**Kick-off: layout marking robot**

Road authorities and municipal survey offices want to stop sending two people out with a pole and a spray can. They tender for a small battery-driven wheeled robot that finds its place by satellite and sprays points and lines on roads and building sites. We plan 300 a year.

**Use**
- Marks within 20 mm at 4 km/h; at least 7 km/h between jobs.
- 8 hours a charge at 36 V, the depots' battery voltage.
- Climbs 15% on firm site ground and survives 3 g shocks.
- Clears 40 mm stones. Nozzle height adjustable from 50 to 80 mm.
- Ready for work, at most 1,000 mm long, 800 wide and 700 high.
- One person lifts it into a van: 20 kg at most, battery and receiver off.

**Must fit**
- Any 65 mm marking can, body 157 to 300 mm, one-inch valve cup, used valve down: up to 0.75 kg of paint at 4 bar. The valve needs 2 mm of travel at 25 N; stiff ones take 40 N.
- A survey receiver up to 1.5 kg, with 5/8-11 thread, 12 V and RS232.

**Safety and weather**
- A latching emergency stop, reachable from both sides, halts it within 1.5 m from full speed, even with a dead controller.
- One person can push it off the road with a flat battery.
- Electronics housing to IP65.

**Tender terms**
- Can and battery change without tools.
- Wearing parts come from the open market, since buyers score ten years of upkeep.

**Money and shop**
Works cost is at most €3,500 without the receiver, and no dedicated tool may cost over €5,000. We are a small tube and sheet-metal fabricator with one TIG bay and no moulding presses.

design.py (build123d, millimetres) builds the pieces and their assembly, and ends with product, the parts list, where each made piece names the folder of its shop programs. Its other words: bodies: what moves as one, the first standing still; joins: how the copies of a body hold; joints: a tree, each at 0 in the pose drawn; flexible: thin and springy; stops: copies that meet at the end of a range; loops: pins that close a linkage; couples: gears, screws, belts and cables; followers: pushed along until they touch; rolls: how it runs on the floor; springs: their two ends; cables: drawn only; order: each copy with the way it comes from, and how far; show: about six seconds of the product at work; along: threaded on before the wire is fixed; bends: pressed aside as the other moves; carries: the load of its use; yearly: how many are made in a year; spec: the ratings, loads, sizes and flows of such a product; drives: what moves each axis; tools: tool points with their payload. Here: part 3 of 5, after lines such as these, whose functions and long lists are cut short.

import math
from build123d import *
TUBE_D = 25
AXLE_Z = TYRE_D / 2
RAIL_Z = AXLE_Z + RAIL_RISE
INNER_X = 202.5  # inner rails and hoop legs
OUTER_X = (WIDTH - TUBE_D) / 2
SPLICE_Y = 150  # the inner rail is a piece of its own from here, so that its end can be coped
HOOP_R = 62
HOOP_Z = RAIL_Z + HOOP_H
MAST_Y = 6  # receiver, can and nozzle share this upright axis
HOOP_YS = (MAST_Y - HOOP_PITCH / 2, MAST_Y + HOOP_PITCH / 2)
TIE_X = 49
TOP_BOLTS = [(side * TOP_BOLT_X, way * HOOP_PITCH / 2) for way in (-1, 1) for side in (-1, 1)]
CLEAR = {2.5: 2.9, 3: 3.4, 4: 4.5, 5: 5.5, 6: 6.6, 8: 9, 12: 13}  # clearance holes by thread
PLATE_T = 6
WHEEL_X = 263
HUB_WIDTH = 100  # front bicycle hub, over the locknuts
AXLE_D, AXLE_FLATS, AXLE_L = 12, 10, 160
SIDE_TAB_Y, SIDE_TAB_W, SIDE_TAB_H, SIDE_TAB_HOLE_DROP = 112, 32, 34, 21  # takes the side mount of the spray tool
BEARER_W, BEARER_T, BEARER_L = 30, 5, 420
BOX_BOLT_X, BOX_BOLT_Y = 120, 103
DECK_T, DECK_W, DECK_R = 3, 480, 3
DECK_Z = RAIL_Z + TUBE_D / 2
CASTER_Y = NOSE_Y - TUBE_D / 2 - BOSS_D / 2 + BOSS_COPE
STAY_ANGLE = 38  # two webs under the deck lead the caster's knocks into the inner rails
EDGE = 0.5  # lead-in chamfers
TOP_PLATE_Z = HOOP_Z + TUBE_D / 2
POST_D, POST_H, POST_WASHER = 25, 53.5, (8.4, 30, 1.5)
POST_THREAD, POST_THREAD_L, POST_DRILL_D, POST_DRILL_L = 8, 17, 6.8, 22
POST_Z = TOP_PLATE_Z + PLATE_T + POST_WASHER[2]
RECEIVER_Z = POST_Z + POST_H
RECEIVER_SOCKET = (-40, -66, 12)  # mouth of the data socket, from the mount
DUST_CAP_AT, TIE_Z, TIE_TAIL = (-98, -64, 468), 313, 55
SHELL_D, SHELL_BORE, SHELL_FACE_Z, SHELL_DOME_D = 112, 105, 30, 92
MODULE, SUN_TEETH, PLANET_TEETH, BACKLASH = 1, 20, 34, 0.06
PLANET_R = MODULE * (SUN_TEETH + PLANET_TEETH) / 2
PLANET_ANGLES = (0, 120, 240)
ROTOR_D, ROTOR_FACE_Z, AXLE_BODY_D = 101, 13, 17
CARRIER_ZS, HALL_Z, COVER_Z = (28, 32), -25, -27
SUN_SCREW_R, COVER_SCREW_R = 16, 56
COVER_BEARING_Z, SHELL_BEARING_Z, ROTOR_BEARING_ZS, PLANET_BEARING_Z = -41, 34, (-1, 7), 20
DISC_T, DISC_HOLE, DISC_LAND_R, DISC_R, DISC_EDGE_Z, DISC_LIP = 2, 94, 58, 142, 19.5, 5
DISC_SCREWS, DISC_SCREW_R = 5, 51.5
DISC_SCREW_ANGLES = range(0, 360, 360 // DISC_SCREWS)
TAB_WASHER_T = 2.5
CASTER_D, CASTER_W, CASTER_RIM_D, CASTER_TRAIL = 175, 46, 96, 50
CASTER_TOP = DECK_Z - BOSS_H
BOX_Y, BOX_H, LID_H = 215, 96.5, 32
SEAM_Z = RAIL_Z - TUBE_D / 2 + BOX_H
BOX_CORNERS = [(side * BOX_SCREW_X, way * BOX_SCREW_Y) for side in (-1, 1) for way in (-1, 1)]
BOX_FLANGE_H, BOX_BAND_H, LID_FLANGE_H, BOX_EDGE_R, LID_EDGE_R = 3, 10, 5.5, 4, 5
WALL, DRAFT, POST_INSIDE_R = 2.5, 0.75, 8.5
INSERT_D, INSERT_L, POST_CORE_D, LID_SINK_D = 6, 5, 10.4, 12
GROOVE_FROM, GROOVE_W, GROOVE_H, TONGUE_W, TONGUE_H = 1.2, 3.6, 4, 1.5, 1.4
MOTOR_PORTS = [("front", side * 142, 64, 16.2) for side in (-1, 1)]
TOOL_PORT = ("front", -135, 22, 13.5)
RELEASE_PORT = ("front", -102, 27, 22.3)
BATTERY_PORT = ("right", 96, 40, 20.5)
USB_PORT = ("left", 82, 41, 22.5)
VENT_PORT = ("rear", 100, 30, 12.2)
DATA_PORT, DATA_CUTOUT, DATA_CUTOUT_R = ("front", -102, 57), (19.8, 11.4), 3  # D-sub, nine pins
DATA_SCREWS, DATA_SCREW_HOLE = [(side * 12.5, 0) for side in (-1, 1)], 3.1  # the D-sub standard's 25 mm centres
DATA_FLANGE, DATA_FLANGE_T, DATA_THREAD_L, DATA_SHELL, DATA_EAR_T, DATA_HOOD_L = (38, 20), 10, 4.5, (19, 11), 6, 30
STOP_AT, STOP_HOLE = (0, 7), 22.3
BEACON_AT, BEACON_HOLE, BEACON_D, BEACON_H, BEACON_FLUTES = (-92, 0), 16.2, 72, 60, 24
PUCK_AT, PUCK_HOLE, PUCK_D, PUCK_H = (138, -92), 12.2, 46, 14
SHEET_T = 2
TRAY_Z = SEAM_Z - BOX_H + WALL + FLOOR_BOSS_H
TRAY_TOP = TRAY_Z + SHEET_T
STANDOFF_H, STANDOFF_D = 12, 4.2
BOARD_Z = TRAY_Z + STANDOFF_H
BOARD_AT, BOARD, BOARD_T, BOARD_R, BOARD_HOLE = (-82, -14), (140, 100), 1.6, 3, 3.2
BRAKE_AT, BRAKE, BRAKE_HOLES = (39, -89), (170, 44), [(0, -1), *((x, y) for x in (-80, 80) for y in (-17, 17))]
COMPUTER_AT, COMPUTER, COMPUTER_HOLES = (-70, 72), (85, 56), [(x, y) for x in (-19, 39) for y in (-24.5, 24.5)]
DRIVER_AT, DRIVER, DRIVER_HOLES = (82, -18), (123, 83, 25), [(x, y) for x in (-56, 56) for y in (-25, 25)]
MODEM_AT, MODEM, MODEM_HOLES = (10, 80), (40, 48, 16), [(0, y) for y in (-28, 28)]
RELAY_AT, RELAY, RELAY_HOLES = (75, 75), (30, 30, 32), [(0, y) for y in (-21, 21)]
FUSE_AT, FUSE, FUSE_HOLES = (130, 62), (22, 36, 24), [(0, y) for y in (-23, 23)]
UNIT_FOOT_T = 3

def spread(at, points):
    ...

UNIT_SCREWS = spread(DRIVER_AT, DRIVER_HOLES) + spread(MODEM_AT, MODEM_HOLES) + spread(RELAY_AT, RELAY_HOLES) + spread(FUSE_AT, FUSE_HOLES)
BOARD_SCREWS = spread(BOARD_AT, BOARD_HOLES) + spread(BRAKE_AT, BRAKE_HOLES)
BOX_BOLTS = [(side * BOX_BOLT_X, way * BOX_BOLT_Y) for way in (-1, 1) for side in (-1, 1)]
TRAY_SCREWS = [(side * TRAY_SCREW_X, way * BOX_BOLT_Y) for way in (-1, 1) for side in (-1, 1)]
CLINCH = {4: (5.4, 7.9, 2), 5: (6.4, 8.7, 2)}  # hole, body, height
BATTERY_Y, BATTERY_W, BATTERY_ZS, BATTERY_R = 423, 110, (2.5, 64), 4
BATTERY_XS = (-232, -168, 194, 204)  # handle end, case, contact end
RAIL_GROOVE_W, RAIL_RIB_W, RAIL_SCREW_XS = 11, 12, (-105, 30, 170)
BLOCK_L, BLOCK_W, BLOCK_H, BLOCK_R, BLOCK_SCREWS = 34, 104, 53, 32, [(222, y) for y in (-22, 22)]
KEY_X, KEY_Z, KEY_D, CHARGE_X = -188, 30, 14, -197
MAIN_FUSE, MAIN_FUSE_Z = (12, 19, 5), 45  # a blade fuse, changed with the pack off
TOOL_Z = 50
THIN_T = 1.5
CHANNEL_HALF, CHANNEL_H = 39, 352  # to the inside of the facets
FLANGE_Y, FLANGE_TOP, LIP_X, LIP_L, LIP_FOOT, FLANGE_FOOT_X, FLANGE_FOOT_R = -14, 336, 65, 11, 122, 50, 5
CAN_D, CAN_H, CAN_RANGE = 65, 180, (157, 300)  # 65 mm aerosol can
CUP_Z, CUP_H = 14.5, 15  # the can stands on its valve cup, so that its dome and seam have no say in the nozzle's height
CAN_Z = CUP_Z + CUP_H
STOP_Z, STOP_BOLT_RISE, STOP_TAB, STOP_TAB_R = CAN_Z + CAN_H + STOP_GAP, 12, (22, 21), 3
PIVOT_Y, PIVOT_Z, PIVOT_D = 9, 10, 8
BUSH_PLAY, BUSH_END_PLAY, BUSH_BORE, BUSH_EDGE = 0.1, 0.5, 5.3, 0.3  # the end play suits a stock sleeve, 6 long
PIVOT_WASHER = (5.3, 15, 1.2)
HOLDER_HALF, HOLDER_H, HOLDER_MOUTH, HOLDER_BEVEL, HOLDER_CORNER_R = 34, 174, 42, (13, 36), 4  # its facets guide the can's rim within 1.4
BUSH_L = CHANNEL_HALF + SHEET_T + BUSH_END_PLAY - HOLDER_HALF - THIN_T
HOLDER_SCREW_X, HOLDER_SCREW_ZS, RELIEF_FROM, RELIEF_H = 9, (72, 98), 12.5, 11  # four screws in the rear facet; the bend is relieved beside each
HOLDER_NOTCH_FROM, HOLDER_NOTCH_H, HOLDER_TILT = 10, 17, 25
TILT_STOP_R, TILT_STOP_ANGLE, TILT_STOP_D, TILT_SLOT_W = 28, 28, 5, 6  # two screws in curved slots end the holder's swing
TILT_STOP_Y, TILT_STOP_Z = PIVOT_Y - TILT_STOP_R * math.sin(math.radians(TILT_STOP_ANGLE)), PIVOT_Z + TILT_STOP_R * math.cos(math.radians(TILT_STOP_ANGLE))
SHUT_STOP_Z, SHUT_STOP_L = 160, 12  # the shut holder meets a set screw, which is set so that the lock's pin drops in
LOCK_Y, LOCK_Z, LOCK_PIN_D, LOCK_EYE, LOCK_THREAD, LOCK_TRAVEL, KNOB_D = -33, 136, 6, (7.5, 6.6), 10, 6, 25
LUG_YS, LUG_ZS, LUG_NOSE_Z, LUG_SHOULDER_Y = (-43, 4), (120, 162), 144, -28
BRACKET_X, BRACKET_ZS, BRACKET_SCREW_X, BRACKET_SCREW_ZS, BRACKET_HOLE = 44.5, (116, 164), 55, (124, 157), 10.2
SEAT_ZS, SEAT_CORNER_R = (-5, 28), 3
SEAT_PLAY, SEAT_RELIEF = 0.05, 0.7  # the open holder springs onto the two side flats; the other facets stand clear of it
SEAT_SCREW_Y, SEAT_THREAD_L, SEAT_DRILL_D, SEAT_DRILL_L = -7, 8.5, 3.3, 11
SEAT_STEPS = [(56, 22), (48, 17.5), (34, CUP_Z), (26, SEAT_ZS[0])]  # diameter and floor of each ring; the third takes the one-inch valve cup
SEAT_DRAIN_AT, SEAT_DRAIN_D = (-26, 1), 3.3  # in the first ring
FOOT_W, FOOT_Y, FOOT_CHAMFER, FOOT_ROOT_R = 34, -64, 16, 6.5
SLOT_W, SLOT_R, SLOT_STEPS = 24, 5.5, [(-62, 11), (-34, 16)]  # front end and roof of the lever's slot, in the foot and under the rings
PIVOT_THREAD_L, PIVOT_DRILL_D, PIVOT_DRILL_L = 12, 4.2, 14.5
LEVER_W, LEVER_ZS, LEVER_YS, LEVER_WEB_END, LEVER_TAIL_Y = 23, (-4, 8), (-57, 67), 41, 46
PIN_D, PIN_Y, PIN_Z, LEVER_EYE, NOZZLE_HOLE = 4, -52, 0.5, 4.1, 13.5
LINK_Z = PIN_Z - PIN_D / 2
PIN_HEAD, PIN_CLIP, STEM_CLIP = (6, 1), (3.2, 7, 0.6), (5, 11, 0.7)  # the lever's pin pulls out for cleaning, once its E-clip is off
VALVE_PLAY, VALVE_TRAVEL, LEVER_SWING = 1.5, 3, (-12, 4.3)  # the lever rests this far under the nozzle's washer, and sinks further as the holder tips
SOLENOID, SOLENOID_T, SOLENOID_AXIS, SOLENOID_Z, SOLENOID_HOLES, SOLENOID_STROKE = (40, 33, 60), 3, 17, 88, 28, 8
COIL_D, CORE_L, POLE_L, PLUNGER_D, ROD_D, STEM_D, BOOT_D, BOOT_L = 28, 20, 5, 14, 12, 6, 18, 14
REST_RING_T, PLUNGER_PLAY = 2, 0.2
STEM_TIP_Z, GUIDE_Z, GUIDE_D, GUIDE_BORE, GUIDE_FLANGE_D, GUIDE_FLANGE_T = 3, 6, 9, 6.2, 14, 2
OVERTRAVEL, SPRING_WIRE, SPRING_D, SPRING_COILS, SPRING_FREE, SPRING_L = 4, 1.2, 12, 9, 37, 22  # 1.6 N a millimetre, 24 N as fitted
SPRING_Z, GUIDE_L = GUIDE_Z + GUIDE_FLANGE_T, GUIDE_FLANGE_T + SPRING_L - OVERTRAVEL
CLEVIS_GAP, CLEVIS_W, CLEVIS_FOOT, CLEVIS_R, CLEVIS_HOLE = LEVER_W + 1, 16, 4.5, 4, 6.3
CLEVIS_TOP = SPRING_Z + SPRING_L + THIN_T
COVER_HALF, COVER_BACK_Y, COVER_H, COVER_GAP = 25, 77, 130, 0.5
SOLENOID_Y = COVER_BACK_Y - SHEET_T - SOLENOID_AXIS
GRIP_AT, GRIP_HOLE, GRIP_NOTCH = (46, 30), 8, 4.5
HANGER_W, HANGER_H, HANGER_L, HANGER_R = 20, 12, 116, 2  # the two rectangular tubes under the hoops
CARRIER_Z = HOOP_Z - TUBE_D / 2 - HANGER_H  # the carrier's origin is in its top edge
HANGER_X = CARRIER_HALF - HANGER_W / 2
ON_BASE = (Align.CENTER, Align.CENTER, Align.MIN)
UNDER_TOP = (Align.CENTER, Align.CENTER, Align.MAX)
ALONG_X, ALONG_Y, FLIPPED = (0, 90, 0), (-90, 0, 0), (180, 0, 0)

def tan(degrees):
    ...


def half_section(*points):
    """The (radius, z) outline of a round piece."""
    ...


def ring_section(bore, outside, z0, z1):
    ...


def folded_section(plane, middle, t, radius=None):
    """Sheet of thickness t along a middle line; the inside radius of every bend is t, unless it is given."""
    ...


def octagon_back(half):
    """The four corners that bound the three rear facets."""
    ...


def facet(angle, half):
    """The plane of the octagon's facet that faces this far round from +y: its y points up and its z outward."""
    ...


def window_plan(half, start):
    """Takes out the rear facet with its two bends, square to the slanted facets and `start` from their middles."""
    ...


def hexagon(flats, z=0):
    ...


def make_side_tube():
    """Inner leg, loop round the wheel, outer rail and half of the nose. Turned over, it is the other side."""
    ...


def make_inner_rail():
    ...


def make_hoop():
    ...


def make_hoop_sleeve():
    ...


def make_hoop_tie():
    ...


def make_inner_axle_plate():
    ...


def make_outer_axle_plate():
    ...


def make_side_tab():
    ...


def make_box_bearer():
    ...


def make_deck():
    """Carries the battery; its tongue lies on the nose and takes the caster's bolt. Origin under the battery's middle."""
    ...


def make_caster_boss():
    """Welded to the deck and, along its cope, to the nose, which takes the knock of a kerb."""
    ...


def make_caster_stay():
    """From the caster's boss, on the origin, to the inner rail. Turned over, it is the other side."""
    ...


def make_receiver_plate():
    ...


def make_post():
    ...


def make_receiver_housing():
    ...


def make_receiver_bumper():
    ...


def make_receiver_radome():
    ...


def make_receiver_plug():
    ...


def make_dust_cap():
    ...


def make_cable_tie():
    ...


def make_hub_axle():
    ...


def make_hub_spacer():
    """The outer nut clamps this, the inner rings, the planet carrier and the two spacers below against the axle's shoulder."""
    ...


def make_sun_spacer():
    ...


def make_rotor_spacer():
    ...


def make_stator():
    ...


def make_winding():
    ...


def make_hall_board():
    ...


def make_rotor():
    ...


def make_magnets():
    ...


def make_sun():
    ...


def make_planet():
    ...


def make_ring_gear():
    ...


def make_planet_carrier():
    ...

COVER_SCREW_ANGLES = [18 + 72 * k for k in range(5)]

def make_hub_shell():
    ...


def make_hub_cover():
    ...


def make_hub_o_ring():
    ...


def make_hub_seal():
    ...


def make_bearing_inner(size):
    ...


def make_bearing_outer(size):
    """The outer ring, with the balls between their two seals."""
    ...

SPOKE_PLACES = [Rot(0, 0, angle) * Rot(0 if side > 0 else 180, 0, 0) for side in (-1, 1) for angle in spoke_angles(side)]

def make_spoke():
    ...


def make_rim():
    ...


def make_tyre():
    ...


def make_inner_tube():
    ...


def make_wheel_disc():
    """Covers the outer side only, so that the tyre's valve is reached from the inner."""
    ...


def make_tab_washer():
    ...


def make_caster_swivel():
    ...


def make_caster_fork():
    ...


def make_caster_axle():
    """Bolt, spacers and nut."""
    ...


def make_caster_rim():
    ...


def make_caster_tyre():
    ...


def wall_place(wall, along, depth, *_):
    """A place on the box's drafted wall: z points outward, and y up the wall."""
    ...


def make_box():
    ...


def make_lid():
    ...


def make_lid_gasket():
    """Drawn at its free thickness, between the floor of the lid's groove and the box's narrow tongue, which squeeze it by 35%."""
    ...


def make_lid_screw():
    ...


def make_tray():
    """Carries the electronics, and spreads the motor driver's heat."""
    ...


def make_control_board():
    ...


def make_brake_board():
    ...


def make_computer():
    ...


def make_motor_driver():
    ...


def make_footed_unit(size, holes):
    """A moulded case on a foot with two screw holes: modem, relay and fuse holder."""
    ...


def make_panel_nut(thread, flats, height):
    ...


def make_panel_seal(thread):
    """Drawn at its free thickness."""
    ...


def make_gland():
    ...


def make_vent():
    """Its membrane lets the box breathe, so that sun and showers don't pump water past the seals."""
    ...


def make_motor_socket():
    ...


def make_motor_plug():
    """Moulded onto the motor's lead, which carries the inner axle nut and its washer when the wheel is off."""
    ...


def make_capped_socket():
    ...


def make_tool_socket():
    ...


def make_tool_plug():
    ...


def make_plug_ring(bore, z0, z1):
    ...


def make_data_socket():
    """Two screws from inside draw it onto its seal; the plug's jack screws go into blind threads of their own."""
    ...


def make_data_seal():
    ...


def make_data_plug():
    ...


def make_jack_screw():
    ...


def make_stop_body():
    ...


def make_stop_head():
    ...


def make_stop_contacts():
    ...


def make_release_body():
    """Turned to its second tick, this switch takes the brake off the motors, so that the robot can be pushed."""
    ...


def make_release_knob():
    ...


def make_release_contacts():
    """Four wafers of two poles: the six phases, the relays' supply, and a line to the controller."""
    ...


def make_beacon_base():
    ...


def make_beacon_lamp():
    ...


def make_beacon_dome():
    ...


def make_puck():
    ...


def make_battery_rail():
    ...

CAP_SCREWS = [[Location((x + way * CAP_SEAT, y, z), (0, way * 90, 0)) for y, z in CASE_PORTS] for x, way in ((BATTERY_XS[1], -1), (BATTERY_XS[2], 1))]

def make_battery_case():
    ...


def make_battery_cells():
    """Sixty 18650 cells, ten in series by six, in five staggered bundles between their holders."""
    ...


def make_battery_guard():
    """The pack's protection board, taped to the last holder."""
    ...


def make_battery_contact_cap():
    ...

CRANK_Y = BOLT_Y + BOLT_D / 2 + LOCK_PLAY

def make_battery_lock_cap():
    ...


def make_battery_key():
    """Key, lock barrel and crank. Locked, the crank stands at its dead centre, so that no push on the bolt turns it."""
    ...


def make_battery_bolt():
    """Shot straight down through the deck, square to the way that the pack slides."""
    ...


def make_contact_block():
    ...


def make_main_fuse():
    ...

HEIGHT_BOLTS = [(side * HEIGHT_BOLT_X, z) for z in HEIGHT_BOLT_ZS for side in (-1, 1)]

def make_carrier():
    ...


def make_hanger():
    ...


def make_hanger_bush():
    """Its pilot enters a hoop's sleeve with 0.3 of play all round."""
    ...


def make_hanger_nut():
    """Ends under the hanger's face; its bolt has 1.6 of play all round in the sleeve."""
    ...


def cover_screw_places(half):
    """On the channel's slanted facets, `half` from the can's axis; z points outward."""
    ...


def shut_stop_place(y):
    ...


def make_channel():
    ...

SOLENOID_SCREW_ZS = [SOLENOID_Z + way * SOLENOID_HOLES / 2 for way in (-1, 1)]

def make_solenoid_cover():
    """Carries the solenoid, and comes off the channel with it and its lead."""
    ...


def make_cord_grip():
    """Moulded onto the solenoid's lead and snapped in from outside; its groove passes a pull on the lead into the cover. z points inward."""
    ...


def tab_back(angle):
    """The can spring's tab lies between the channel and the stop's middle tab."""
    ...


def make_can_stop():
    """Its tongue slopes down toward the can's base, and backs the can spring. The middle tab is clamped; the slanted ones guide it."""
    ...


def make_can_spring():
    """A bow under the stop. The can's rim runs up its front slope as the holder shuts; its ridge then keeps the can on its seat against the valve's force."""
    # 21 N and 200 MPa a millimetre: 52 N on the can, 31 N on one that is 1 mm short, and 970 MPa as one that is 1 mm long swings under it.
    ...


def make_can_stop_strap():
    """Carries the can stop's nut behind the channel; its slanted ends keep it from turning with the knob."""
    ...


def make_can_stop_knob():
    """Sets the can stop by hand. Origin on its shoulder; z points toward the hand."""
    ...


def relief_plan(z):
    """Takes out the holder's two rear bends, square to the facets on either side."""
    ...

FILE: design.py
def make_holder():
    t = THIN_T
    half = HOLDER_HALF + t / 2
    right = [(half, -half * tan(22.5)), (HOLDER_MOUTH / 2, HOLDER_MOUTH / 2 - half * math.sqrt(2))]
    with BuildPart() as holder:
        extrude(folded_section(Plane.XY, [(-x, y) for x, y in reversed(right)] + octagon_back(half) + right, t), HOLDER_H)
        free_edge = (half - HOLDER_MOUTH / 2) * math.sqrt(2) - half * tan(22.5)
        for side in (-1, 1):  # bevels lead the can in
            with BuildSketch(facet(side * 135, HOLDER_HALF)):
                edge = -side * free_edge
                Polygon((edge, HOLDER_H), (edge + side * HOLDER_BEVEL[0], HOLDER_H), (edge, HOLDER_H - HOLDER_BEVEL[1]), align=None)
            extrude(amount=t, mode=Mode.SUBTRACT)
            corners = [facet(side * 135, half).from_local_coords(corner) for corner in ((edge + side * HOLDER_BEVEL[0], HOLDER_H, 0), (edge, HOLDER_H - HOLDER_BEVEL[1], 0), (edge, 0, 0))]
            fillet([min(holder.edges(), key=lambda e: (e.center() - corner).length) for corner in corners], HOLDER_CORNER_R)
        extrude(window_plan(HOLDER_HALF, HOLDER_NOTCH_FROM), HOLDER_NOTCH_H, mode=Mode.SUBTRACT)  # for the lever
        for z in HOLDER_SCREW_ZS:
            extrude(relief_plan(z - RELIEF_H / 2), RELIEF_H, dir=(0, 0, 1), mode=Mode.SUBTRACT)
            with Locations(*(Location((side * HOLDER_SCREW_X, half, z), ALONG_Y) for side in (-1, 1))):
                Cylinder(CLEAR[3] / 2, t, mode=Mode.SUBTRACT)
        play = math.degrees((TILT_SLOT_W - TILT_STOP_D) / 2 / TILT_STOP_R)
        with BuildSketch(Plane.YZ):
            with BuildLine(mode=Mode.PRIVATE):
                swing = CenterArc((PIVOT_Y, PIVOT_Z), TILT_STOP_R, 90 + TILT_STOP_ANGLE - HOLDER_TILT + play, HOLDER_TILT)
            SlotArc(swing, TILT_SLOT_W)
        extrude(amount=HOLDER_HALF + t, both=True, mode=Mode.SUBTRACT)
        for y, screw in ((PIVOT_Y, 5), (SEAT_SCREW_Y, 4)):
            with Locations((0, y, PIVOT_Z)):
                Cylinder(CLEAR[screw] / 2, 3 * HOLDER_HALF, rotation=ALONG_X, mode=Mode.SUBTRACT)
    return holder.part


def make_lock_lug():
    (front, rear), (low, high) = LUG_YS, LUG_ZS
    with BuildPart() as lug:
        with BuildSketch(Plane.YZ) as outline:
            Polygon((front, low), (rear, low), (rear, high), (LUG_SHOULDER_Y, high), (front, LUG_NOSE_Z), align=None)
            fillet(outline.vertices(), STOP_TAB_R)
            with Locations((LOCK_Y, LOCK_Z)):  # the eye is long toward the pivot, which takes up the folded pieces' scatter
                SlotOverall(*LOCK_EYE, rotation=math.degrees(math.atan2(LOCK_Z - PIVOT_Z, LOCK_Y - PIVOT_Y)), mode=Mode.SUBTRACT)
        extrude(amount=THIN_T)
    return lug.part


def make_lock_bracket():
    t, (low, high), nose = SHEET_T, BRACKET_ZS, LUG_YS[0] - 1
    base, leg, toe = FLANGE_Y - t / 2, BRACKET_X + t / 2, LIP_X - 2 * t
    with BuildPart() as bracket:
        extrude(folded_section(Plane.XY.offset(low), [(toe, base), (leg, base), (leg, nose)], t), high - low)
        fillet(bracket.edges().filter_by(Axis.Y).group_by(Axis.X)[-1], STOP_TAB_R)
        with BuildSketch(Plane.YZ.offset(BRACKET_X)):
            Polygon((nose, LUG_NOSE_Z), (LUG_SHOULDER_Y, high), (nose, high), align=None)
            with Locations((LOCK_Y, LOCK_Z)):
                Circle(BRACKET_HOLE / 2)
        extrude(amount=t, mode=Mode.SUBTRACT)
        with Locations(*(Location((BRACKET_SCREW_X, base, z), ALONG_Y) for z in BRACKET_SCREW_ZS)):
            Cylinder(CLEAR[3] / 2, t, mode=Mode.SUBTRACT)
    return bracket.part


LOCK_NOSE = 7  # the plunger's thread, under its hexagon


def make_lock_body():
    with BuildPart() as body:
        Cylinder(LOCK_THREAD / 2, LOCK_NOSE, align=UNDER_TOP)
        extrude(hexagon(14), 5)
        Cylinder(6.5, 15, align=ON_BASE)
        Hole(LOCK_PIN_D / 2 + 0.03)
        revolve(ring_section(0, 9, 2, 3 + LOCK_TRAVEL), Axis.Z, mode=Mode.SUBTRACT)  # spring chamber
    return body.part


def make_lock_knob():
    tip = -LOCK_NOSE - LOCK_TRAVEL
    with BuildPart() as knob:
        revolve(half_section((0, tip), (LOCK_PIN_D / 2 - EDGE, tip), (LOCK_PIN_D / 2, tip + EDGE), (LOCK_PIN_D / 2, 2), (4.3, 2), (4.3, 3), (LOCK_PIN_D / 2, 3), (LOCK_PIN_D / 2, 15.2),
                             (7.5, 15.2), (8, 20), (KNOB_D / 2, 22), (KNOB_D / 2, 27), (KNOB_D / 2 - 2, 28.5), (0, 29)), Axis.Z)
        with Locations((0, 0, 25)), PolarLocations(KNOB_D / 2 + 0.2, 24):
            Cylinder(0.7, 10, mode=Mode.SUBTRACT)
    return knob.part


def seat_outline():
    with BuildSketch() as outline:
        Rectangle(2 * (HOLDER_HALF - SEAT_PLAY), 2 * (HOLDER_HALF - SEAT_RELIEF))
        Rectangle(2 * (HOLDER_HALF - SEAT_RELIEF), 2 * (HOLDER_HALF - SEAT_RELIEF), rotation=45, mode=Mode.INTERSECT)
        Rectangle(FOOT_W, -FOOT_Y, align=(Align.CENTER, Align.MAX))
        roots = [v for v in outline.vertices() if abs(abs(v.X) - FOOT_W / 2) < 0.01 and v.Y > FOOT_Y + 1]
        corners = [v for v in outline.vertices() if v not in roots]
        fillet(corners, SEAT_CORNER_R)
        fillet([outline.vertices().sort_by_distance(v.center())[0] for v in roots], FOOT_ROOT_R)
    return outline.sketch


def lever_slot_outline(end):
    with BuildSketch() as outline:
        with Locations((0, end)):
            RectangleRounded(SLOT_W, HOLDER_HALF + 2 * SLOT_R - end, SLOT_R, align=(Align.CENTER, Align.MIN))
    return outline.sketch


SEAT_THREADS = [(PIVOT_Y, 5, PIVOT_THREAD_L, PIVOT_DRILL_D, PIVOT_DRILL_L), (SEAT_SCREW_Y, 4, SEAT_THREAD_L, SEAT_DRILL_D, SEAT_DRILL_L)]


def make_ring_seat():
    """The can's valve cup stands in its smallest ring; the foot in front houses the lever's pivot."""
    low, high = SEAT_ZS
    outline, slots = seat_outline(), [(lever_slot_outline(end), roof) for end, roof in SLOT_STEPS]
    with BuildPart() as seat:
        extrude(Pos(0, 0, low) * outline, high - low)
        chamfer(seat.edges().group_by(Axis.Z)[-1], EDGE)
        with BuildSketch(Plane.YZ):
            Polygon((FOOT_Y, high - FOOT_CHAMFER), (FOOT_Y + FOOT_CHAMFER, high), (FOOT_Y, high), align=None)
        extrude(amount=FOOT_W, both=True, mode=Mode.SUBTRACT)
        for diameter, floor in SEAT_STEPS:
            revolve(ring_section(0, diameter, floor, high), Axis.Z, mode=Mode.SUBTRACT)
        mouth = SEAT_STEPS[0][0] / 2
        revolve(half_section((mouth, high - EDGE), (mouth + EDGE, high), (mouth, high)), Axis.Z, mode=Mode.SUBTRACT)
        for slot, roof in slots:
            extrude(Pos(0, 0, low) * slot, roof - low, mode=Mode.SUBTRACT)
        with Locations(SEAT_DRAIN_AT):
            Hole(SEAT_DRAIN_D / 2)
        with Locations((0, PIN_Y, PIN_Z)):
            Cylinder(LEVER_EYE / 2, 2 * FOOT_W, rotation=ALONG_X, mode=Mode.SUBTRACT)
        for y, screw, thread_l, drill_d, drill_l in SEAT_THREADS:
            with Locations(*(Location((side * (HOLDER_HALF - SEAT_PLAY), y, PIVOT_Z), (0, side * 90, 0)) for side in (-1, 1))):
                Cylinder(screw / 2, thread_l, align=UNDER_TOP, mode=Mode.SUBTRACT)
                Cylinder(drill_d / 2, drill_l, align=UNDER_TOP, mode=Mode.SUBTRACT)
    return seat.part


def make_lever():
    """Lifts the nozzle by its washer; its cheeks run on past the web and through the clevis."""
    t, (low, high), (front, rear) = THIN_T, LEVER_ZS, LEVER_YS
    cheek, web = (LEVER_W - t) / 2, high - t / 2
    with BuildPart() as lever:
        extrude(folded_section(Plane.XZ.offset(-rear), [(-cheek, low), (-cheek, web), (cheek, web), (cheek, low)], t), rear - front)
        with Locations((0, LEVER_WEB_END, high - 2 * t)):
            Box(2 * LEVER_W, rear, 4 * t, align=(Align.CENTER, Align.MIN, Align.MIN), mode=Mode.SUBTRACT)
        Hole(NOZZLE_HOLE / 2)
        with Locations((0, PIN_Y, PIN_Z)):
            Cylinder(LEVER_EYE / 2, 2 * LEVER_W, rotation=ALONG_X, mode=Mode.SUBTRACT)
        with BuildSketch(Plane.YZ), Locations((LEVER_TAIL_Y, LINK_Z + PIN_D / 2)):  # the tails lie on the link pin, and slide 7 further through the clevis as the holder tips
            RectangleRounded(rear, high - low, t, align=(Align.MIN, Align.MAX))
        extrude(amount=LEVER_W, both=True, mode=Mode.SUBTRACT)
    return lever.part


def make_clevis():
    """Its legs and the link pin close round the lever's tails, so that the pin can't turn from under them. The overtravel spring holds its bridge against the plunger's shoulder."""
    t = THIN_T
    leg, bridge, foot = (CLEVIS_GAP + t) / 2, CLEVIS_TOP - t / 2, LINK_Z - CLEVIS_FOOT
    with BuildPart() as clevis:
        extrude(folded_section(Plane.XZ, [(-leg, foot), (-leg, bridge), (leg, bridge), (leg, foot)], t), CLEVIS_W / 2, both=True)
        fillet(clevis.edges().filter_by(Axis.X).group_by(Axis.Z)[0], CLEVIS_R)
        Hole(CLEVIS_HOLE / 2)
        with Locations((0, 0, LINK_Z)):
            Cylinder(LEVER_EYE / 2, 2 * CLEVIS_GAP, rotation=ALONG_X, mode=Mode.SUBTRACT)
    return clevis.part


def make_overtravel_spring():
    """Stays as fitted up to 43 N at the nozzle. Where a valve bottoms early, it gives way, and the plunger still closes on its pole."""
    with BuildPart() as spring:
        revolve(ring_section(SPRING_D - 2 * SPRING_WIRE, SPRING_D, 0, SPRING_L), Axis.Z)
    return spring.part


def make_spring_guide():
    """Seats and centres the overtravel spring, and stops the clevis before the spring is solid."""
    with BuildPart() as guide:
        Cylinder(GUIDE_FLANGE_D / 2, GUIDE_FLANGE_T, align=ON_BASE)
        Cylinder(GUIDE_D / 2, GUIDE_L, align=ON_BASE)
        chamfer(guide.edges().sort_by(Axis.Z)[-1], BUSH_EDGE)
        Hole(GUIDE_BORE / 2)
    return guide.part


PIN_END_PLAY, CLIP_PLAY, LINK_HALF = 0.2, 0.05, CLEVIS_GAP / 2 + THIN_T


def clevis_pin(grip):
    (head_d, head_h), (groove_d, _, clip_t), groove = PIN_HEAD, PIN_CLIP, grip + PIN_END_PLAY
    with BuildPart() as pin:
        Cylinder(head_d / 2, head_h, align=ON_BASE)
        Cylinder(PIN_D / 2, grip + 3, align=UNDER_TOP)
        chamfer(pin.edges().sort_by(Axis.Z)[0], EDGE)
        revolve(ring_section(groove_d, head_d, -groove - clip_t - CLIP_PLAY, -groove), Axis.Z, mode=Mode.SUBTRACT)
    return pin.part


def make_lever_pin():
    return clevis_pin(FOOT_W)


def make_link_pin():
    return clevis_pin(2 * LINK_HALF)


def make_clip(groove_d, outside, thickness):
    with BuildPart() as clip:
        with BuildSketch():
            Circle(outside / 2)
            Circle(groove_d / 2, mode=Mode.SUBTRACT)
            Rectangle(outside, 0.85 * groove_d, align=(Align.MIN, Align.CENTER), mode=Mode.SUBTRACT)
        extrude(amount=thickness)
    return clip.part


COIL_HALF = SOLENOID[2] / 2 - SOLENOID_T


def pole_line(z):
    """The 90 degree cone of the plunger's head and of the core, from the rim to the axis."""
    return [(PLUNGER_D / 2, z), (PLUNGER_D / 2 - POLE_L, z + POLE_L), (0, z + POLE_L)]

def make_solenoid_frame():
    """A closed case. Origin on the plunger's axis, in the middle of the coil."""
    width, depth, height = SOLENOID
    with BuildPart() as frame:
        with Locations((0, SOLENOID_AXIS)):
            Box(width, depth, height, align=(Align.CENTER, Align.MAX, Align.CENTER))
        with Locations((0, SOLENOID_AXIS - SOLENOID_T)):
            Box(width - 2 * SOLENOID_T, COIL_D, 2 * COIL_HALF, align=(Align.CENTER, Align.MAX, Align.CENTER), mode=Mode.SUBTRACT)
        Cylinder(ROD_D / 2 + 0.05, height, align=UNDER_TOP, mode=Mode.SUBTRACT)
        revolve(half_section(*pole_line(COIL_HALF - CORE_L), (0, COIL_HALF), (PLUNGER_D / 2, COIL_HALF)), Axis.Z)
        with Locations(*(Location((0, SOLENOID_AXIS, z - SOLENOID_Z), ALONG_Y) for z in SOLENOID_SCREW_ZS)):
            Cylinder(2, 2 * SOLENOID_T, mode=Mode.SUBTRACT)
    return frame.part


def make_solenoid_coil():
    with BuildPart() as coil:
        revolve(ring_section(PLUNGER_D + PLUNGER_PLAY, COIL_D - 1, -COIL_HALF, COIL_HALF), Axis.Z)
    return coil.part


def make_solenoid_rest_ring():
    """Brass, in the foot of the coil's bore. It keeps the plunger's shoulder off the steel floor, to which the field would clamp it."""
    with BuildPart() as ring:
        revolve(ring_section(ROD_D + PLUNGER_PLAY, PLUNGER_D + PLUNGER_PLAY, -COIL_HALF, REST_RING_T - COIL_HALF), Axis.Z)
    return ring.part


def make_solenoid_boot():
    """Its lip wipes paint and grit off the plunger's rod."""
    top, r, lip = -SOLENOID[2] / 2, BOOT_D / 2, ROD_D / 2
    with BuildPart() as boot:
        revolve(half_section((r - 2, top), (r, top), (r, top - BOOT_L / 2), (lip + 1, top - BOOT_L), (lip, top - BOOT_L), (lip, top - BOOT_L + 1.5), (r - 2, top - BOOT_L / 2)), Axis.Z)
    return boot.part


def make_solenoid_plunger():
    """Drawn switched off: it lies on its rest ring. Its stem carries the spring's guide on an E-clip."""
    tip, guide, shoulder = (z - SOLENOID_Z for z in (STEM_TIP_Z, GUIDE_Z, CLEVIS_TOP))
    groove_d, _, clip_t = STEM_CLIP
    rest = REST_RING_T - COIL_HALF
    with BuildPart() as plunger:
        revolve(half_section(*pole_line(COIL_HALF - CORE_L - SOLENOID_STROKE), (0, rest), (PLUNGER_D / 2, rest)), Axis.Z)
        revolve(ring_section(0, ROD_D, shoulder, rest), Axis.Z)
        revolve(ring_section(0, STEM_D, tip, shoulder), Axis.Z)
        chamfer(plunger.edges().sort_by(Axis.Z)[0], BUSH_EDGE)
        revolve(ring_section(groove_d, ROD_D, guide - clip_t, guide + CLIP_PLAY), Axis.Z, mode=Mode.SUBTRACT)
    return plunger.part


NOZZLE_WASHER_R, NOZZLE_WASHER_T, NOZZLE_TIP_Z, VALVE_SEAT_Z = 9, 2, -4, CUP_Z + 6
NOZZLE_WASHER_Z = LEVER_ZS[1] + VALVE_PLAY
VALVE_Z = NOZZLE_WASHER_Z + NOZZLE_WASHER_T + VALVE_TRAVEL


def make_can():
    """65 mm aerosol can, upside down, with a one-inch valve cup; its paint is the tool's payload."""
    r, cup, rim, top, skin = CAN_D / 2, CUP_Z, CAN_Z, CAN_Z + CAN_H, 0.5
    outside = [(1.55, VALVE_Z), (5.5, VALVE_Z), (5.5, cup + 3), (13, cup + 3), (13, cup), (16.2, cup), (16.2, cup + 4), (21, cup + 6.5), (26, cup + 11.5), (28.5, rim + 1), (r - 1.5, rim + 1),
               (r - 1.5, rim), (r + 0.2, rim), (r + 0.2, rim + 3), (r, rim + 3), (r, top - 2), (r - 1, top), (r - 2.5, top), (r - 4, top - 4), (16, top - 9), (0, top - 11)]
    lining = [(0, top - 11 - skin), (16, top - 9 - skin), (r - skin, top - 4), (r - skin, rim + 2), (28, rim + 2), (25.5, cup + 12), (20.5, cup + 7), (16, cup + 4.5), (6, cup + 4.5)]
    valve = [(6, cup + 12), (4.5, cup + 12), (4.5, VALVE_SEAT_Z), (1.55, VALVE_SEAT_Z)]
    with BuildPart() as can:
        revolve(half_section(*outside, *lining, *valve), Axis.Z)
    return can.part


def make_nozzle():
    """Nozzle with its washer, on the stem of the can's valve. Lifted, the stem's side hole clears its seat."""
    seat = NOZZLE_WASHER_Z
    with BuildPart() as nozzle:
        revolve(half_section((0.6, NOZZLE_TIP_Z), (3, NOZZLE_TIP_Z), (4.5, NOZZLE_TIP_Z + 2), (4.5, seat), (NOZZLE_WASHER_R, seat), (NOZZLE_WASHER_R, seat + NOZZLE_WASHER_T),
                             (1.5, seat + NOZZLE_WASHER_T), (1.5, VALVE_SEAT_Z), (3, VALVE_SEAT_Z), (3, VALVE_SEAT_Z + 2), (0, VALVE_SEAT_Z + 2), (0, VALVE_SEAT_Z), (0.6, VALVE_SEAT_Z)), Axis.Z)
        with Locations(Location((0, 0, VALVE_SEAT_Z - 1), ALONG_X)):
            Cylinder(0.55, 4, mode=Mode.SUBTRACT)
    return nozzle.part


# ================================================================ Standard fasteners
BUTTON_HEAD = {2.5: (4.7, 1.4, 1.5), 3: (5.7, 1.65, 2), 4: (7.6, 2.2, 2.5), 5: (9.5, 2.75, 3), 6: (10.5, 3.3, 4)}  # across, high, key
CAP_HEAD = {5: (8.5, 5, 4), 8: (13, 8, 6)}
WASHER = {4: (4.3, 9, 0.8), 5: (5.3, 10, 1), 6: (6.4, 12, 1.6), 12: (13, 24, 2.5)}


def make_button_screw(d, length):
    across, high, key = BUTTON_HEAD[d]
    with BuildPart() as screw:
        with BuildSketch(Plane.XZ):
            with BuildLine():
                Polyline((0.3 * across, high), (0, high), (0, -length), (d / 2, -length), (d / 2, 0), (across / 2, 0), (across / 2, 0.15 * high))
                RadiusArc((0.3 * across, high), (across / 2, 0.15 * high), across / 2)
            make_face()
        revolve(axis=Axis.Z)
        extrude(hexagon(key, high), -0.6 * high, mode=Mode.SUBTRACT)
    return screw.part


def make_cap_screw(d, length):
    across, high, key = CAP_HEAD[d]
    with BuildPart() as screw:
        Cylinder(across / 2, high, align=ON_BASE)
        Cylinder(d / 2, length, align=UNDER_TOP)
        extrude(hexagon(key, high), -0.55 * high, mode=Mode.SUBTRACT)
    return screw.part


def make_set_screw(d, length, key):
    with BuildPart() as screw:
        Cylinder(d / 2, length, align=UNDER_TOP)
        chamfer(screw.edges().sort_by(Axis.Z)[0], EDGE)
        extrude(hexagon(key), -key, mode=Mode.SUBTRACT)
    return screw.part


def make_hexagon_bolt(d, length, flats, high):
    with BuildPart() as bolt:
        extrude(hexagon(flats), high)
        Cylinder(d / 2, length, align=UNDER_TOP)
    return bolt.part


def make_nut(d, flats, high, collar=0):
    with BuildPart() as nut:
        extrude(hexagon(flats), high)
        Cylinder(0.47 * flats, high + collar, align=ON_BASE)
        Hole(d / 2)
    return nut.part


def make_sleeve(bore, outside, length):
    """Washers, spacers, standoffs, inserts and pins."""
    with BuildPart() as sleeve:
        revolve(ring_section(bore, outside, min(length, 0), max(length, 0)), Axis.Z)
    return sleeve.part


def make_clinch_nut(d):
    hole, body, high = CLINCH[d]
    with BuildPart() as nut:
        Cylinder(body / 2, high, align=ON_BASE)
        Cylinder(hole / 2, 0.9, align=UNDER_TOP)
        Hole(d / 2)
    return nut.part


# ================================================================ Where the groups stand
SIDES = (-1, 1)  # left, then right
HUBS = [Pos(side * WHEEL_X, 0, AXLE_Z) * Rot(0, side * 90, 0) for side in SIDES]
AXLE_ENDS = [Location((side * (WHEEL_X + way * (HUB_WIDTH / 2 + PLATE_T)), 0, AXLE_Z), (0, side * way * 90, 0 if side * way > 0 else 180)) for side in SIDES for way in (-1, 1)]
PLANETS = [Rot(0, 0, angle) * Pos(PLANET_R, 0) * Rot(0, 0, (angle * SUN_TEETH + 180) / PLANET_TEETH) for angle in PLANET_ANGLES]
CASTER = Pos(0, CASTER_Y)
CASTER_AXLE = Pos(0, CASTER_Y - CASTER_TRAIL, CASTER_D / 2) * Rot(ALONG_X)
BOX = Pos(0, BOX_Y, SEAM_Z)
LID_TOP = BOX * Pos(0, 0, LID_H)
RELEASE = BOX * wall_place(*RELEASE_PORT)
BATTERY = Pos(0, BATTERY_Y, DECK_Z + DECK_T)
MAST = Pos(0, MAST_Y)
TOOL = MAST * Pos(0, 0, TOOL_Z)
RECEIVER = MAST * Pos(0, 0, RECEIVER_Z)
DUST_CAP = Location(DUST_CAP_AT, (60, 25, 0))
TIES = [Location((-INNER_X, HOOP_YS[1], TIE_Z), (0, 0, -20)), Pos(HOOP_R - INNER_X + 2, HOOP_YS[1], HOOP_Z) * Rot(ALONG_X) * Rot(0, 0, 80)]
LOCK = TOOL * Location((BRACKET_X + SHEET_T, LOCK_Y, LOCK_Z), ALONG_X)
STEM = TOOL * Pos(0, SOLENOID_Y)
SOLENOID_PLACE = STEM * Pos(0, 0, SOLENOID_Z)
UPRIGHT = Location(Plane.YZ)  # a plate across the axle
OUTWARD, INWARD = Rot(0, 0, 0), Rot(FLIPPED)


def copies(piece, places):
    return [place * piece for place in places]


def in_hubs(*places):
    return [hub * place for hub in HUBS for place in places or [Pos()]]


def round_axle(radius, angles, z):
    return [Rot(0, 0, angle) * Pos(radius, 0, z) for angle in angles]


def in_box(points, z, turn=OUTWARD):
    return [Pos(x, BOX_Y + y, z) * turn for x, y in points]


def on_wall(*ports):
    return [BOX * wall_place(*port) for port in ports]


def stop_knob_place(y, turn=OUTWARD):
    return TOOL * Pos(0, 0, STOP_Z + STOP_BOLT_RISE) * facet(0, y).location * turn


def on_cover_back(y):
    return [TOOL * Location((0, y, z), ALONG_Y) for z in SOLENOID_SCREW_ZS]


def on_data_port(z, turn=OUTWARD):
    return [BOX * wall_place(*DATA_PORT) * Pos(x, y, z) * turn for x, y in DATA_SCREWS]


def on_flanges(y, turn):
    return [TOOL * Location((x, y, z), ALONG_Y) * turn for x, z in HEIGHT_BOLTS]


def on_cheeks(x, y=PIVOT_Y, z=PIVOT_Z):
    return [TOOL * Location((side * x, y, z), (0, side * 90, 0)) for side in SIDES]


def on_holder_back(y, turn):
    return [TOOL * Location((side * HOLDER_SCREW_X, y, z), ALONG_Y) * turn for z in HOLDER_SCREW_ZS for side in SIDES]


def pin_clip_place(half, y, z):
    return TOOL * Location((-half - PIN_END_PLAY - PIN_CLIP[2], y, z), ALONG_X) * Rot(0, 0, 180)


def on_bracket(y, turn):
    return [TOOL * Location((BRACKET_SCREW_X, y, z), ALONG_Y) * turn for z in BRACKET_SCREW_ZS]


if __name__ == "__main__":
    planet_bearings = in_hubs(*(place * Pos(0, 0, PLANET_BEARING_Z) for place in PLANETS))
    rotor_bearings = in_hubs(*(Pos(0, 0, z) for z in ROTOR_BEARING_ZS))
    caster_bearings = [CASTER_AXLE * Pos(0, 0, z) for z in (-22, 15)]
    washer_t, deck_top, tilt_nut_top = WASHER[5][2], DECK_Z + DECK_T, CHANNEL_HALF + SHEET_T + CLINCH[TILT_STOP_D][2]
    assembly = Compound(children=[
        *copies(make_side_tube(), [Pos(0, 0, RAIL_Z) * Rot(0, turn, 0) for turn in (180, 0)]),  # Side tube
        *copies(make_inner_rail(), [Pos(side * INNER_X, SPLICE_Y, RAIL_Z) * Rot(0, turn, 0) for side, turn in zip(SIDES, (180, 0))]),  # Inner rail
        *copies(make_hoop(), [Pos(0, y, RAIL_Z) for y in HOOP_YS]),  # Hoop
        *copies(make_hoop_sleeve(), [MAST * Pos(x, y, HOOP_Z) for x, y in TOP_BOLTS]),  # Hoop sleeve
        *copies(make_hoop_tie(), [Pos(side * TIE_X, MAST_Y, HOOP_Z) for side in SIDES]),  # Hoop tie
        *copies(make_inner_axle_plate(), [Pos(side * (WHEEL_X - (HUB_WIDTH + PLATE_T) / 2) - PLATE_T / 2, 0, AXLE_Z) * UPRIGHT for side in SIDES]),  # Inner axle plate
        *copies(make_outer_axle_plate(), [Pos(side * (WHEEL_X + (HUB_WIDTH + PLATE_T) / 2) - PLATE_T / 2, 0, AXLE_Z) * UPRIGHT for side in SIDES]),  # Outer axle plate
        Pos(-OUTER_X - PLATE_T / 2, SIDE_TAB_Y, RAIL_Z - TUBE_D / 2) * UPRIGHT * make_side_tab(),  # Side tab-1
        *copies(make_box_bearer(), in_box([(0, -BOX_BOLT_Y), (0, BOX_BOLT_Y)], SEAM_Z - BOX_H)),  # Box bearer
        Pos(0, BATTERY_Y, DECK_Z) * make_deck(),  # Deck-1
        CASTER * Pos(0, 0, CASTER_TOP) * make_caster_boss(),  # Caster boss-1
        *copies(make_caster_stay(), [CASTER * Pos(0, 0, RAIL_Z) * Rot(0, turn, -STAY_ANGLE) for turn in (180, 0)]),  # Caster stay

        *copies(make_hub_axle(), HUBS),  # Hub axle
        *copies(make_hub_spacer(), HUBS),  # Hub spacer
        *copies(make_sun_spacer(), HUBS),  # Sun spacer
        *copies(make_rotor_spacer(), HUBS),  # Rotor spacer
        *copies(make_stator(), HUBS),  # Stator
        *copies(make_winding(), HUBS),  # Winding
        *copies(make_hall_board(), HUBS),  # Hall board
        *copies(make_planet_carrier(), HUBS),  # Planet carrier
        *copies(make_rotor(), HUBS),  # Rotor
        *copies(make_magnets(), HUBS),  # Magnets
        *copies(make_sun(), HUBS),  # Sun gear
        *copies(make_button_screw(3, 6), in_hubs(*round_axle(SUN_SCREW_R, (60, 180, 300), ROTOR_FACE_Z + 2))),  # Sun screw
        *copies(make_bearing_inner("6901"), rotor_bearings),  # Rotor bearing inner ring
        *copies(make_bearing_outer("6901"), rotor_bearings),  # Rotor bearing outer ring
        *copies(make_planet(), in_hubs(*PLANETS)),  # Planet gear
        *copies(make_bearing_inner("608"), planet_bearings),  # Planet bearing inner ring
        *copies(make_bearing_outer("608"), planet_bearings),  # Planet bearing outer ring
        *copies(make_ring_gear(), HUBS),  # Ring gear
        *copies(make_hub_shell(), HUBS),  # Hub shell
        *copies(make_bearing_inner("6001"), in_hubs(Pos(0, 0, SHELL_BEARING_Z))),  # Shell bearing inner ring
        *copies(make_bearing_outer("6001"), in_hubs(Pos(0, 0, SHELL_BEARING_Z))),  # Shell bearing outer ring
        *copies(make_hub_cover(), HUBS),  # Hub cover
        *copies(make_bearing_inner("6003"), in_hubs(Pos(0, 0, COVER_BEARING_Z))),  # Cover bearing inner ring
        *copies(make_bearing_outer("6003"), in_hubs(Pos(0, 0, COVER_BEARING_Z))),  # Cover bearing outer ring
        *copies(make_hub_o_ring(), HUBS),  # Hub O-ring
        *copies(make_hub_seal(), HUBS),  # Hub lip seal
        *copies(make_button_screw(3, 12), in_hubs(*(place * INWARD for place in round_axle(COVER_SCREW_R, COVER_SCREW_ANGLES, COVER_Z - 4.5)))),  # Hub cover screw
        *copies(make_spoke(), in_hubs(*SPOKE_PLACES)),  # Spoke
        *copies(make_rim(), HUBS),  # Rim
        *copies(make_inner_tube(), HUBS),  # Inner tube
        *copies(make_tyre(), HUBS),  # Tyre
        *copies(make_wheel_disc(), HUBS),  # Wheel disc
        *copies(make_button_screw(3, 8), in_hubs(*round_axle(DISC_SCREW_R, DISC_SCREW_ANGLES, SHELL_FACE_Z + DISC_T))),  # Disc screw
        *copies(make_tab_washer(), AXLE_ENDS),  # Tab washer
        *copies(make_nut(AXLE_D, 18, 10.8), [end * Pos(0, 0, TAB_WASHER_T) for end in AXLE_ENDS]),  # Axle nut

        CASTER * make_caster_swivel(),  # Caster swivel-1
        CASTER * make_caster_fork(),  # Caster fork-1
        CASTER_AXLE * make_caster_axle(),  # Caster axle-1
        *copies(make_bearing_inner("608"), caster_bearings),  # Caster bearing inner ring
        *copies(make_bearing_outer("608"), caster_bearings),  # Caster bearing outer ring
        CASTER_AXLE * make_caster_rim(),  # Caster rim-1
        CASTER_AXLE * make_caster_tyre(),  # Caster tyre-1
        CASTER * Pos(0, 0, deck_top) * make_sleeve(*WASHER[12]),  # Caster washer-1
        CASTER * Pos(0, 0, deck_top + WASHER[12][2]) * make_hexagon_bolt(12, 55, 18, 7.5),  # Caster bolt-1

        BOX * make_box(),  # Box-1
        *copies(make_sleeve(5, INSERT_D, -INSERT_L), in_box(BOX_CORNERS, SEAM_Z) + in_box(TRAY_SCREWS, TRAY_Z) + in_box(BOX_BOLTS, SEAM_Z - BOX_H, INWARD)),  # Box insert
        *copies(make_gland(), on_wall(BATTERY_PORT)),  # Gland
        *copies(make_panel_nut(20, 24, 5), on_wall(BATTERY_PORT)),  # Gland nut
        *copies(make_vent(), on_wall(VENT_PORT)),  # Vent
        *copies(make_panel_nut(12, 17, 5), on_wall(VENT_PORT)),  # Vent nut
        *copies(make_motor_socket(), on_wall(*MOTOR_PORTS)),  # Motor socket
        *copies(make_panel_nut(16, 22, 5), on_wall(*MOTOR_PORTS)),  # Motor socket nut
        *copies(make_motor_plug(), on_wall(*MOTOR_PORTS)),  # Motor plug
        *copies(make_plug_ring(15, 3, 17), on_wall(*MOTOR_PORTS)),  # Motor plug ring
        *copies(make_capped_socket(), on_wall(USB_PORT)),  # USB socket
        *copies(make_panel_nut(22, 26, 4), on_wall(USB_PORT)),  # USB socket nut
        RELEASE * make_release_body(),  # Release switch body-1
        RELEASE * make_release_knob(),  # Release switch knob-1
        RELEASE * make_panel_nut(22, 26, 5),  # Release switch nut-1
        RELEASE * make_panel_seal(22),  # Release switch seal-1
        RELEASE * make_release_contacts(),  # Release switch contacts-1
        *copies(make_tool_socket(), on_wall(TOOL_PORT)),  # Tool socket
        *copies(make_panel_nut(13, 17, 4), on_wall(TOOL_PORT)),  # Tool socket nut
        *copies(make_tool_plug(), on_wall(TOOL_PORT)),  # Tool plug
        *copies(make_plug_ring(14, 3, 16), on_wall(TOOL_PORT)),  # Tool plug ring
        *copies(make_plug_ring(12, 36, 49), on_wall(TOOL_PORT)),  # Tool plug cable nut
        *copies(make_data_socket(), on_wall(DATA_PORT)),  # Data socket
        *copies(make_data_seal(), on_wall(DATA_PORT)),  # Data socket seal
        *copies(make_button_screw(3, 6), on_data_port(-WALL, INWARD)),  # Data socket screw
        BOX * wall_place(*DATA_PORT) * Pos(0, 0, DATA_FLANGE_T) * make_data_plug(),  # Data plug-1
        *copies(make_jack_screw(), on_data_port(DATA_FLANGE_T + DATA_EAR_T)),  # Jack screw
        Pos(0, BOX_Y, TRAY_Z) * make_tray(),  # Tray-1
        *copies(make_clinch_nut(4), in_box(UNIT_SCREWS, TRAY_Z, INWARD)),  # Tray nut
        *copies(make_sleeve(3, STANDOFF_D, STANDOFF_H), in_box(BOARD_SCREWS, TRAY_Z)),  # Board standoff
        *copies(make_sleeve(2.5, STANDOFF_D, STANDOFF_H), in_box(spread(COMPUTER_AT, COMPUTER_HOLES), TRAY_Z)),  # Computer standoff
        *copies(make_control_board(), in_box([BOARD_AT], BOARD_Z)),  # Control board
        *copies(make_brake_board(), in_box([BRAKE_AT], BOARD_Z)),  # Brake board
        *copies(make_button_screw(3, 6), in_box(BOARD_SCREWS, BOARD_Z + BOARD_T)),  # Board screw
        *copies(make_computer(), in_box([COMPUTER_AT], BOARD_Z)),  # Computer
        *copies(make_button_screw(2.5, 6), in_box(spread(COMPUTER_AT, COMPUTER_HOLES), BOARD_Z + BOARD_T)),  # Computer screw
        *copies(make_motor_driver(), in_box([DRIVER_AT], TRAY_TOP)),  # Motor driver
        *copies(make_footed_unit(MODEM, MODEM_HOLES), in_box([MODEM_AT], TRAY_TOP)),  # Modem
        *copies(make_footed_unit(RELAY, RELAY_HOLES), in_box([RELAY_AT], TRAY_TOP)),  # Drive relay
        *copies(make_footed_unit(FUSE, FUSE_HOLES), in_box([FUSE_AT], TRAY_TOP)),  # Fuse holder
        *copies(make_button_screw(4, 8), in_box(UNIT_SCREWS, TRAY_TOP + UNIT_FOOT_T)),  # Unit screw
        *copies(make_button_screw(5, 8), in_box(TRAY_SCREWS, TRAY_TOP)),  # Tray screw
        *copies(make_sleeve(*WASHER[5]), in_box(BOX_BOLTS, SEAM_Z - BOX_H - BEARER_T, INWARD)),  # Box washer
        *copies(make_cap_screw(5, 12), in_box(BOX_BOLTS, SEAM_Z - BOX_H - BEARER_T - washer_t, INWARD)),  # Box bolt
        BOX * make_lid(),  # Lid-1
        BOX * Pos(0, 0, TONGUE_H / 2) * make_lid_gasket(),  # Lid gasket-1
        *copies(make_lid_screw(), in_box(BOX_CORNERS, SEAM_Z + LID_FLANGE_H)),  # Lid screw
        LID_TOP * Pos(*STOP_AT) * make_stop_body(),  # Stop button body-1
        LID_TOP * Pos(*STOP_AT) * make_stop_head(),  # Stop button head-1
        LID_TOP * Pos(*STOP_AT) * make_panel_nut(22, 26, 5),  # Stop button nut-1
        LID_TOP * Pos(*STOP_AT) * make_panel_seal(22),  # Stop button seal-1
        LID_TOP * Pos(*STOP_AT) * make_stop_contacts(),  # Stop button contacts-1
        LID_TOP * Pos(*BEACON_AT) * make_beacon_base(),  # Beacon base-1
        LID_TOP * Pos(*BEACON_AT) * make_panel_seal(16),  # Beacon seal-1
        LID_TOP * Pos(*BEACON_AT) * make_beacon_lamp(),  # Beacon lamp-1
        LID_TOP * Pos(*BEACON_AT) * make_beacon_dome(),  # Beacon dome-1
        LID_TOP * Pos(*BEACON_AT) * make_panel_nut(16, 22, 5),  # Beacon nut-1
        LID_TOP * Pos(*PUCK_AT) * make_puck(),  # Radio antenna-1
        LID_TOP * Pos(*PUCK_AT) * make_panel_seal(12),  # Radio antenna seal-1
        LID_TOP * Pos(*PUCK_AT) * make_panel_nut(12, 17, 5),  # Radio antenna nut-1

        BATTERY * make_battery_rail(),  # Battery rail-1
        BATTERY * make_contact_block(),  # Contact block-1
        BATTERY * Pos(BATTERY_XS[3] + MAIN_FUSE[0], 0, MAIN_FUSE_Z) * make_main_fuse(),  # Main fuse-1
        *copies(make_button_screw(5, 10), [BATTERY * Pos(x, y, -DECK_T) * INWARD for x, y in [*((x, 0) for x in RAIL_SCREW_XS), *BLOCK_SCREWS]]),  # Deck screw
        BATTERY * make_battery_case(),  # Battery case-1
        BATTERY * make_battery_cells(),  # Battery cells-1
        BATTERY * make_battery_guard(),  # Battery protection board-1
        BATTERY * make_battery_contact_cap(),  # Battery contact cap-1
        BATTERY * make_battery_lock_cap(),  # Battery lock cap-1
        *copies(make_button_screw(3, 12), [BATTERY * place for end in CAP_SCREWS for place in end]),  # Battery cap screw
        BATTERY * Pos(KEY_X, CRANK_Y, KEY_Z) * make_battery_key(),  # Battery key-1
        BATTERY * make_battery_bolt(),  # Battery bolt-1

        MAST * Pos(0, 0, TOP_PLATE_Z) * make_receiver_plate(),  # Receiver plate-1
        MAST * Pos(0, 0, TOP_PLATE_Z + PLATE_T) * make_sleeve(*POST_WASHER),  # Post washer-1
        MAST * Pos(0, 0, POST_Z) * make_post(),  # Post-1
        MAST * Pos(0, 0, TOP_PLATE_Z) * INWARD * make_cap_screw(POST_THREAD, 20),  # Post screw-1
        *copies(make_sleeve(*WASHER[6]), [MAST * Pos(x, y, TOP_PLATE_Z + PLATE_T) for x, y in TOP_BOLTS]),  # Top washer
        *copies(make_button_screw(6, 40), [MAST * Pos(x, y, TOP_PLATE_Z + PLATE_T + WASHER[6][2]) for x, y in TOP_BOLTS]),  # Top bolt
        *copies(make_hanger(), [MAST * Rot(0, 0, turn) * Pos(HANGER_X, 0, CARRIER_Z + HANGER_H / 2) for turn in (180, 0)]),  # Carrier hanger
        *copies(make_hanger_bush(), [MAST * Pos(x, y, CARRIER_Z) for x, y in TOP_BOLTS if x < 0]),  # Hanger bush
        *copies(make_hanger_nut(), [MAST * Pos(x, y, CARRIER_Z) for x, y in TOP_BOLTS if x > 0]),  # Hanger nut
        MAST * Pos(0, 0, CARRIER_Z) * make_carrier(),  # Carrier-1
        *copies(make_clinch_nut(5), on_flanges(FLANGE_Y + 2 * SHEET_T, OUTWARD)),  # Carrier leg nut
        RECEIVER * make_receiver_housing(),  # Receiver housing-1
        RECEIVER * make_receiver_bumper(),  # Receiver bumper-1
        RECEIVER * make_receiver_radome(),  # Receiver radome-1
        RECEIVER * Pos(RECEIVER_SOCKET) * make_receiver_plug(),  # Receiver plug-1
        DUST_CAP * make_dust_cap(),  # Dust cap-1
        *copies(make_cable_tie(), TIES),  # Cable tie

        TOOL * make_channel(),  # Tool channel-1
        TOOL * make_solenoid_cover(),  # Solenoid cover-1
        TOOL * Location((SHEET_T / 2 - COVER_HALF, *GRIP_AT), ALONG_X) * make_cord_grip(),  # Cord grip-1
        *copies(make_clinch_nut(4), [TOOL * place * INWARD for place in cover_screw_places(CHANNEL_HALF)]),  # Cover nut
        *copies(make_button_screw(4, 6), [TOOL * place for place in cover_screw_places(CHANNEL_HALF + 2 * SHEET_T)]),  # Cover screw
        TOOL * shut_stop_place(CHANNEL_HALF) * INWARD * make_clinch_nut(5),  # Shut stop nut-1

        TOOL * shut_stop_place(HOLDER_HALF + THIN_T + SHUT_STOP_L) * make_set_screw(5, SHUT_STOP_L, 2.5),  # Shut stop screw-1
        TOOL * shut_stop_place(CHANNEL_HALF + SHEET_T) * make_nut(5, 8, 2.7),  # Shut stop lock nut-1
        *copies(make_sleeve(*WASHER[5]), on_flanges(FLANGE_Y, INWARD)),  # Height washer
        *copies(make_button_screw(5, 10), on_flanges(FLANGE_Y - washer_t, INWARD)),  # Height screw
        TOOL * Pos(0, 0, STOP_Z) * make_can_stop(),  # Can stop-1
        TOOL * Pos(0, 0, STOP_Z) * make_can_spring(),  # Can spring-1
        TOOL * Pos(0, 0, STOP_Z + STOP_BOLT_RISE) * make_can_stop_strap(),  # Can stop strap-1
        stop_knob_place(CHANNEL_HALF + 2 * SHEET_T) * make_clinch_nut(5),  # Can stop nut-1
        stop_knob_place(tab_back(0) - SHEET_T, INWARD) * make_sleeve(*WASHER[5]),  # Can stop washer-1
        stop_knob_place(tab_back(0) - SHEET_T - washer_t, INWARD) * make_can_stop_knob(),  # Can stop knob-1
        TOOL * make_lock_bracket(),  # Lock bracket-1
        *copies(make_button_screw(3, 10), on_bracket(FLANGE_Y - SHEET_T, INWARD)),  # Bracket screw
        *copies(make_nut(3, 5.5, 2.4, 1.6), on_bracket(FLANGE_Y + SHEET_T, OUTWARD)),  # Bracket nut
        LOCK * make_lock_body(),  # Lock body-1
        LOCK * make_lock_knob(),  # Lock knob-1
        LOCK * Pos(0, 0, -SHEET_T) * INWARD * make_nut(LOCK_THREAD, 16, 5),  # Lock nut-1
        TOOL * make_holder(),  # Can holder-1
        TOOL * Pos(HOLDER_HALF + THIN_T, 0) * make_lock_lug(),  # Lock lug-1
        *copies(make_button_screw(3, 4), on_holder_back(HOLDER_HALF, INWARD)),  # Holder screw
        *copies(make_nut(3, 5.5, 1.5), on_holder_back(HOLDER_HALF + THIN_T, OUTWARD)),  # Holder nut
        TOOL * make_ring_seat(),  # Ring seat-1
        *copies(make_button_screw(4, 8), on_cheeks(HOLDER_HALF + THIN_T, SEAT_SCREW_Y)),  # Seat screw
        *copies(make_sleeve(BUSH_BORE, PIVOT_D, BUSH_L), on_cheeks(HOLDER_HALF + THIN_T)),  # Pivot bush
        *copies(make_sleeve(*PIVOT_WASHER), on_cheeks(CHANNEL_HALF + SHEET_T + BUSH_END_PLAY)),  # Pivot washer
        *copies(make_button_screw(5, 20), on_cheeks(CHANNEL_HALF + SHEET_T + BUSH_END_PLAY + PIVOT_WASHER[2])),  # Pivot screw
        *copies(make_clinch_nut(TILT_STOP_D), on_cheeks(CHANNEL_HALF + SHEET_T, TILT_STOP_Y, TILT_STOP_Z)),  # Tilt stop nut
        *copies(make_sleeve(*WASHER[TILT_STOP_D]), on_cheeks(tilt_nut_top, TILT_STOP_Y, TILT_STOP_Z)),  # Tilt stop washer
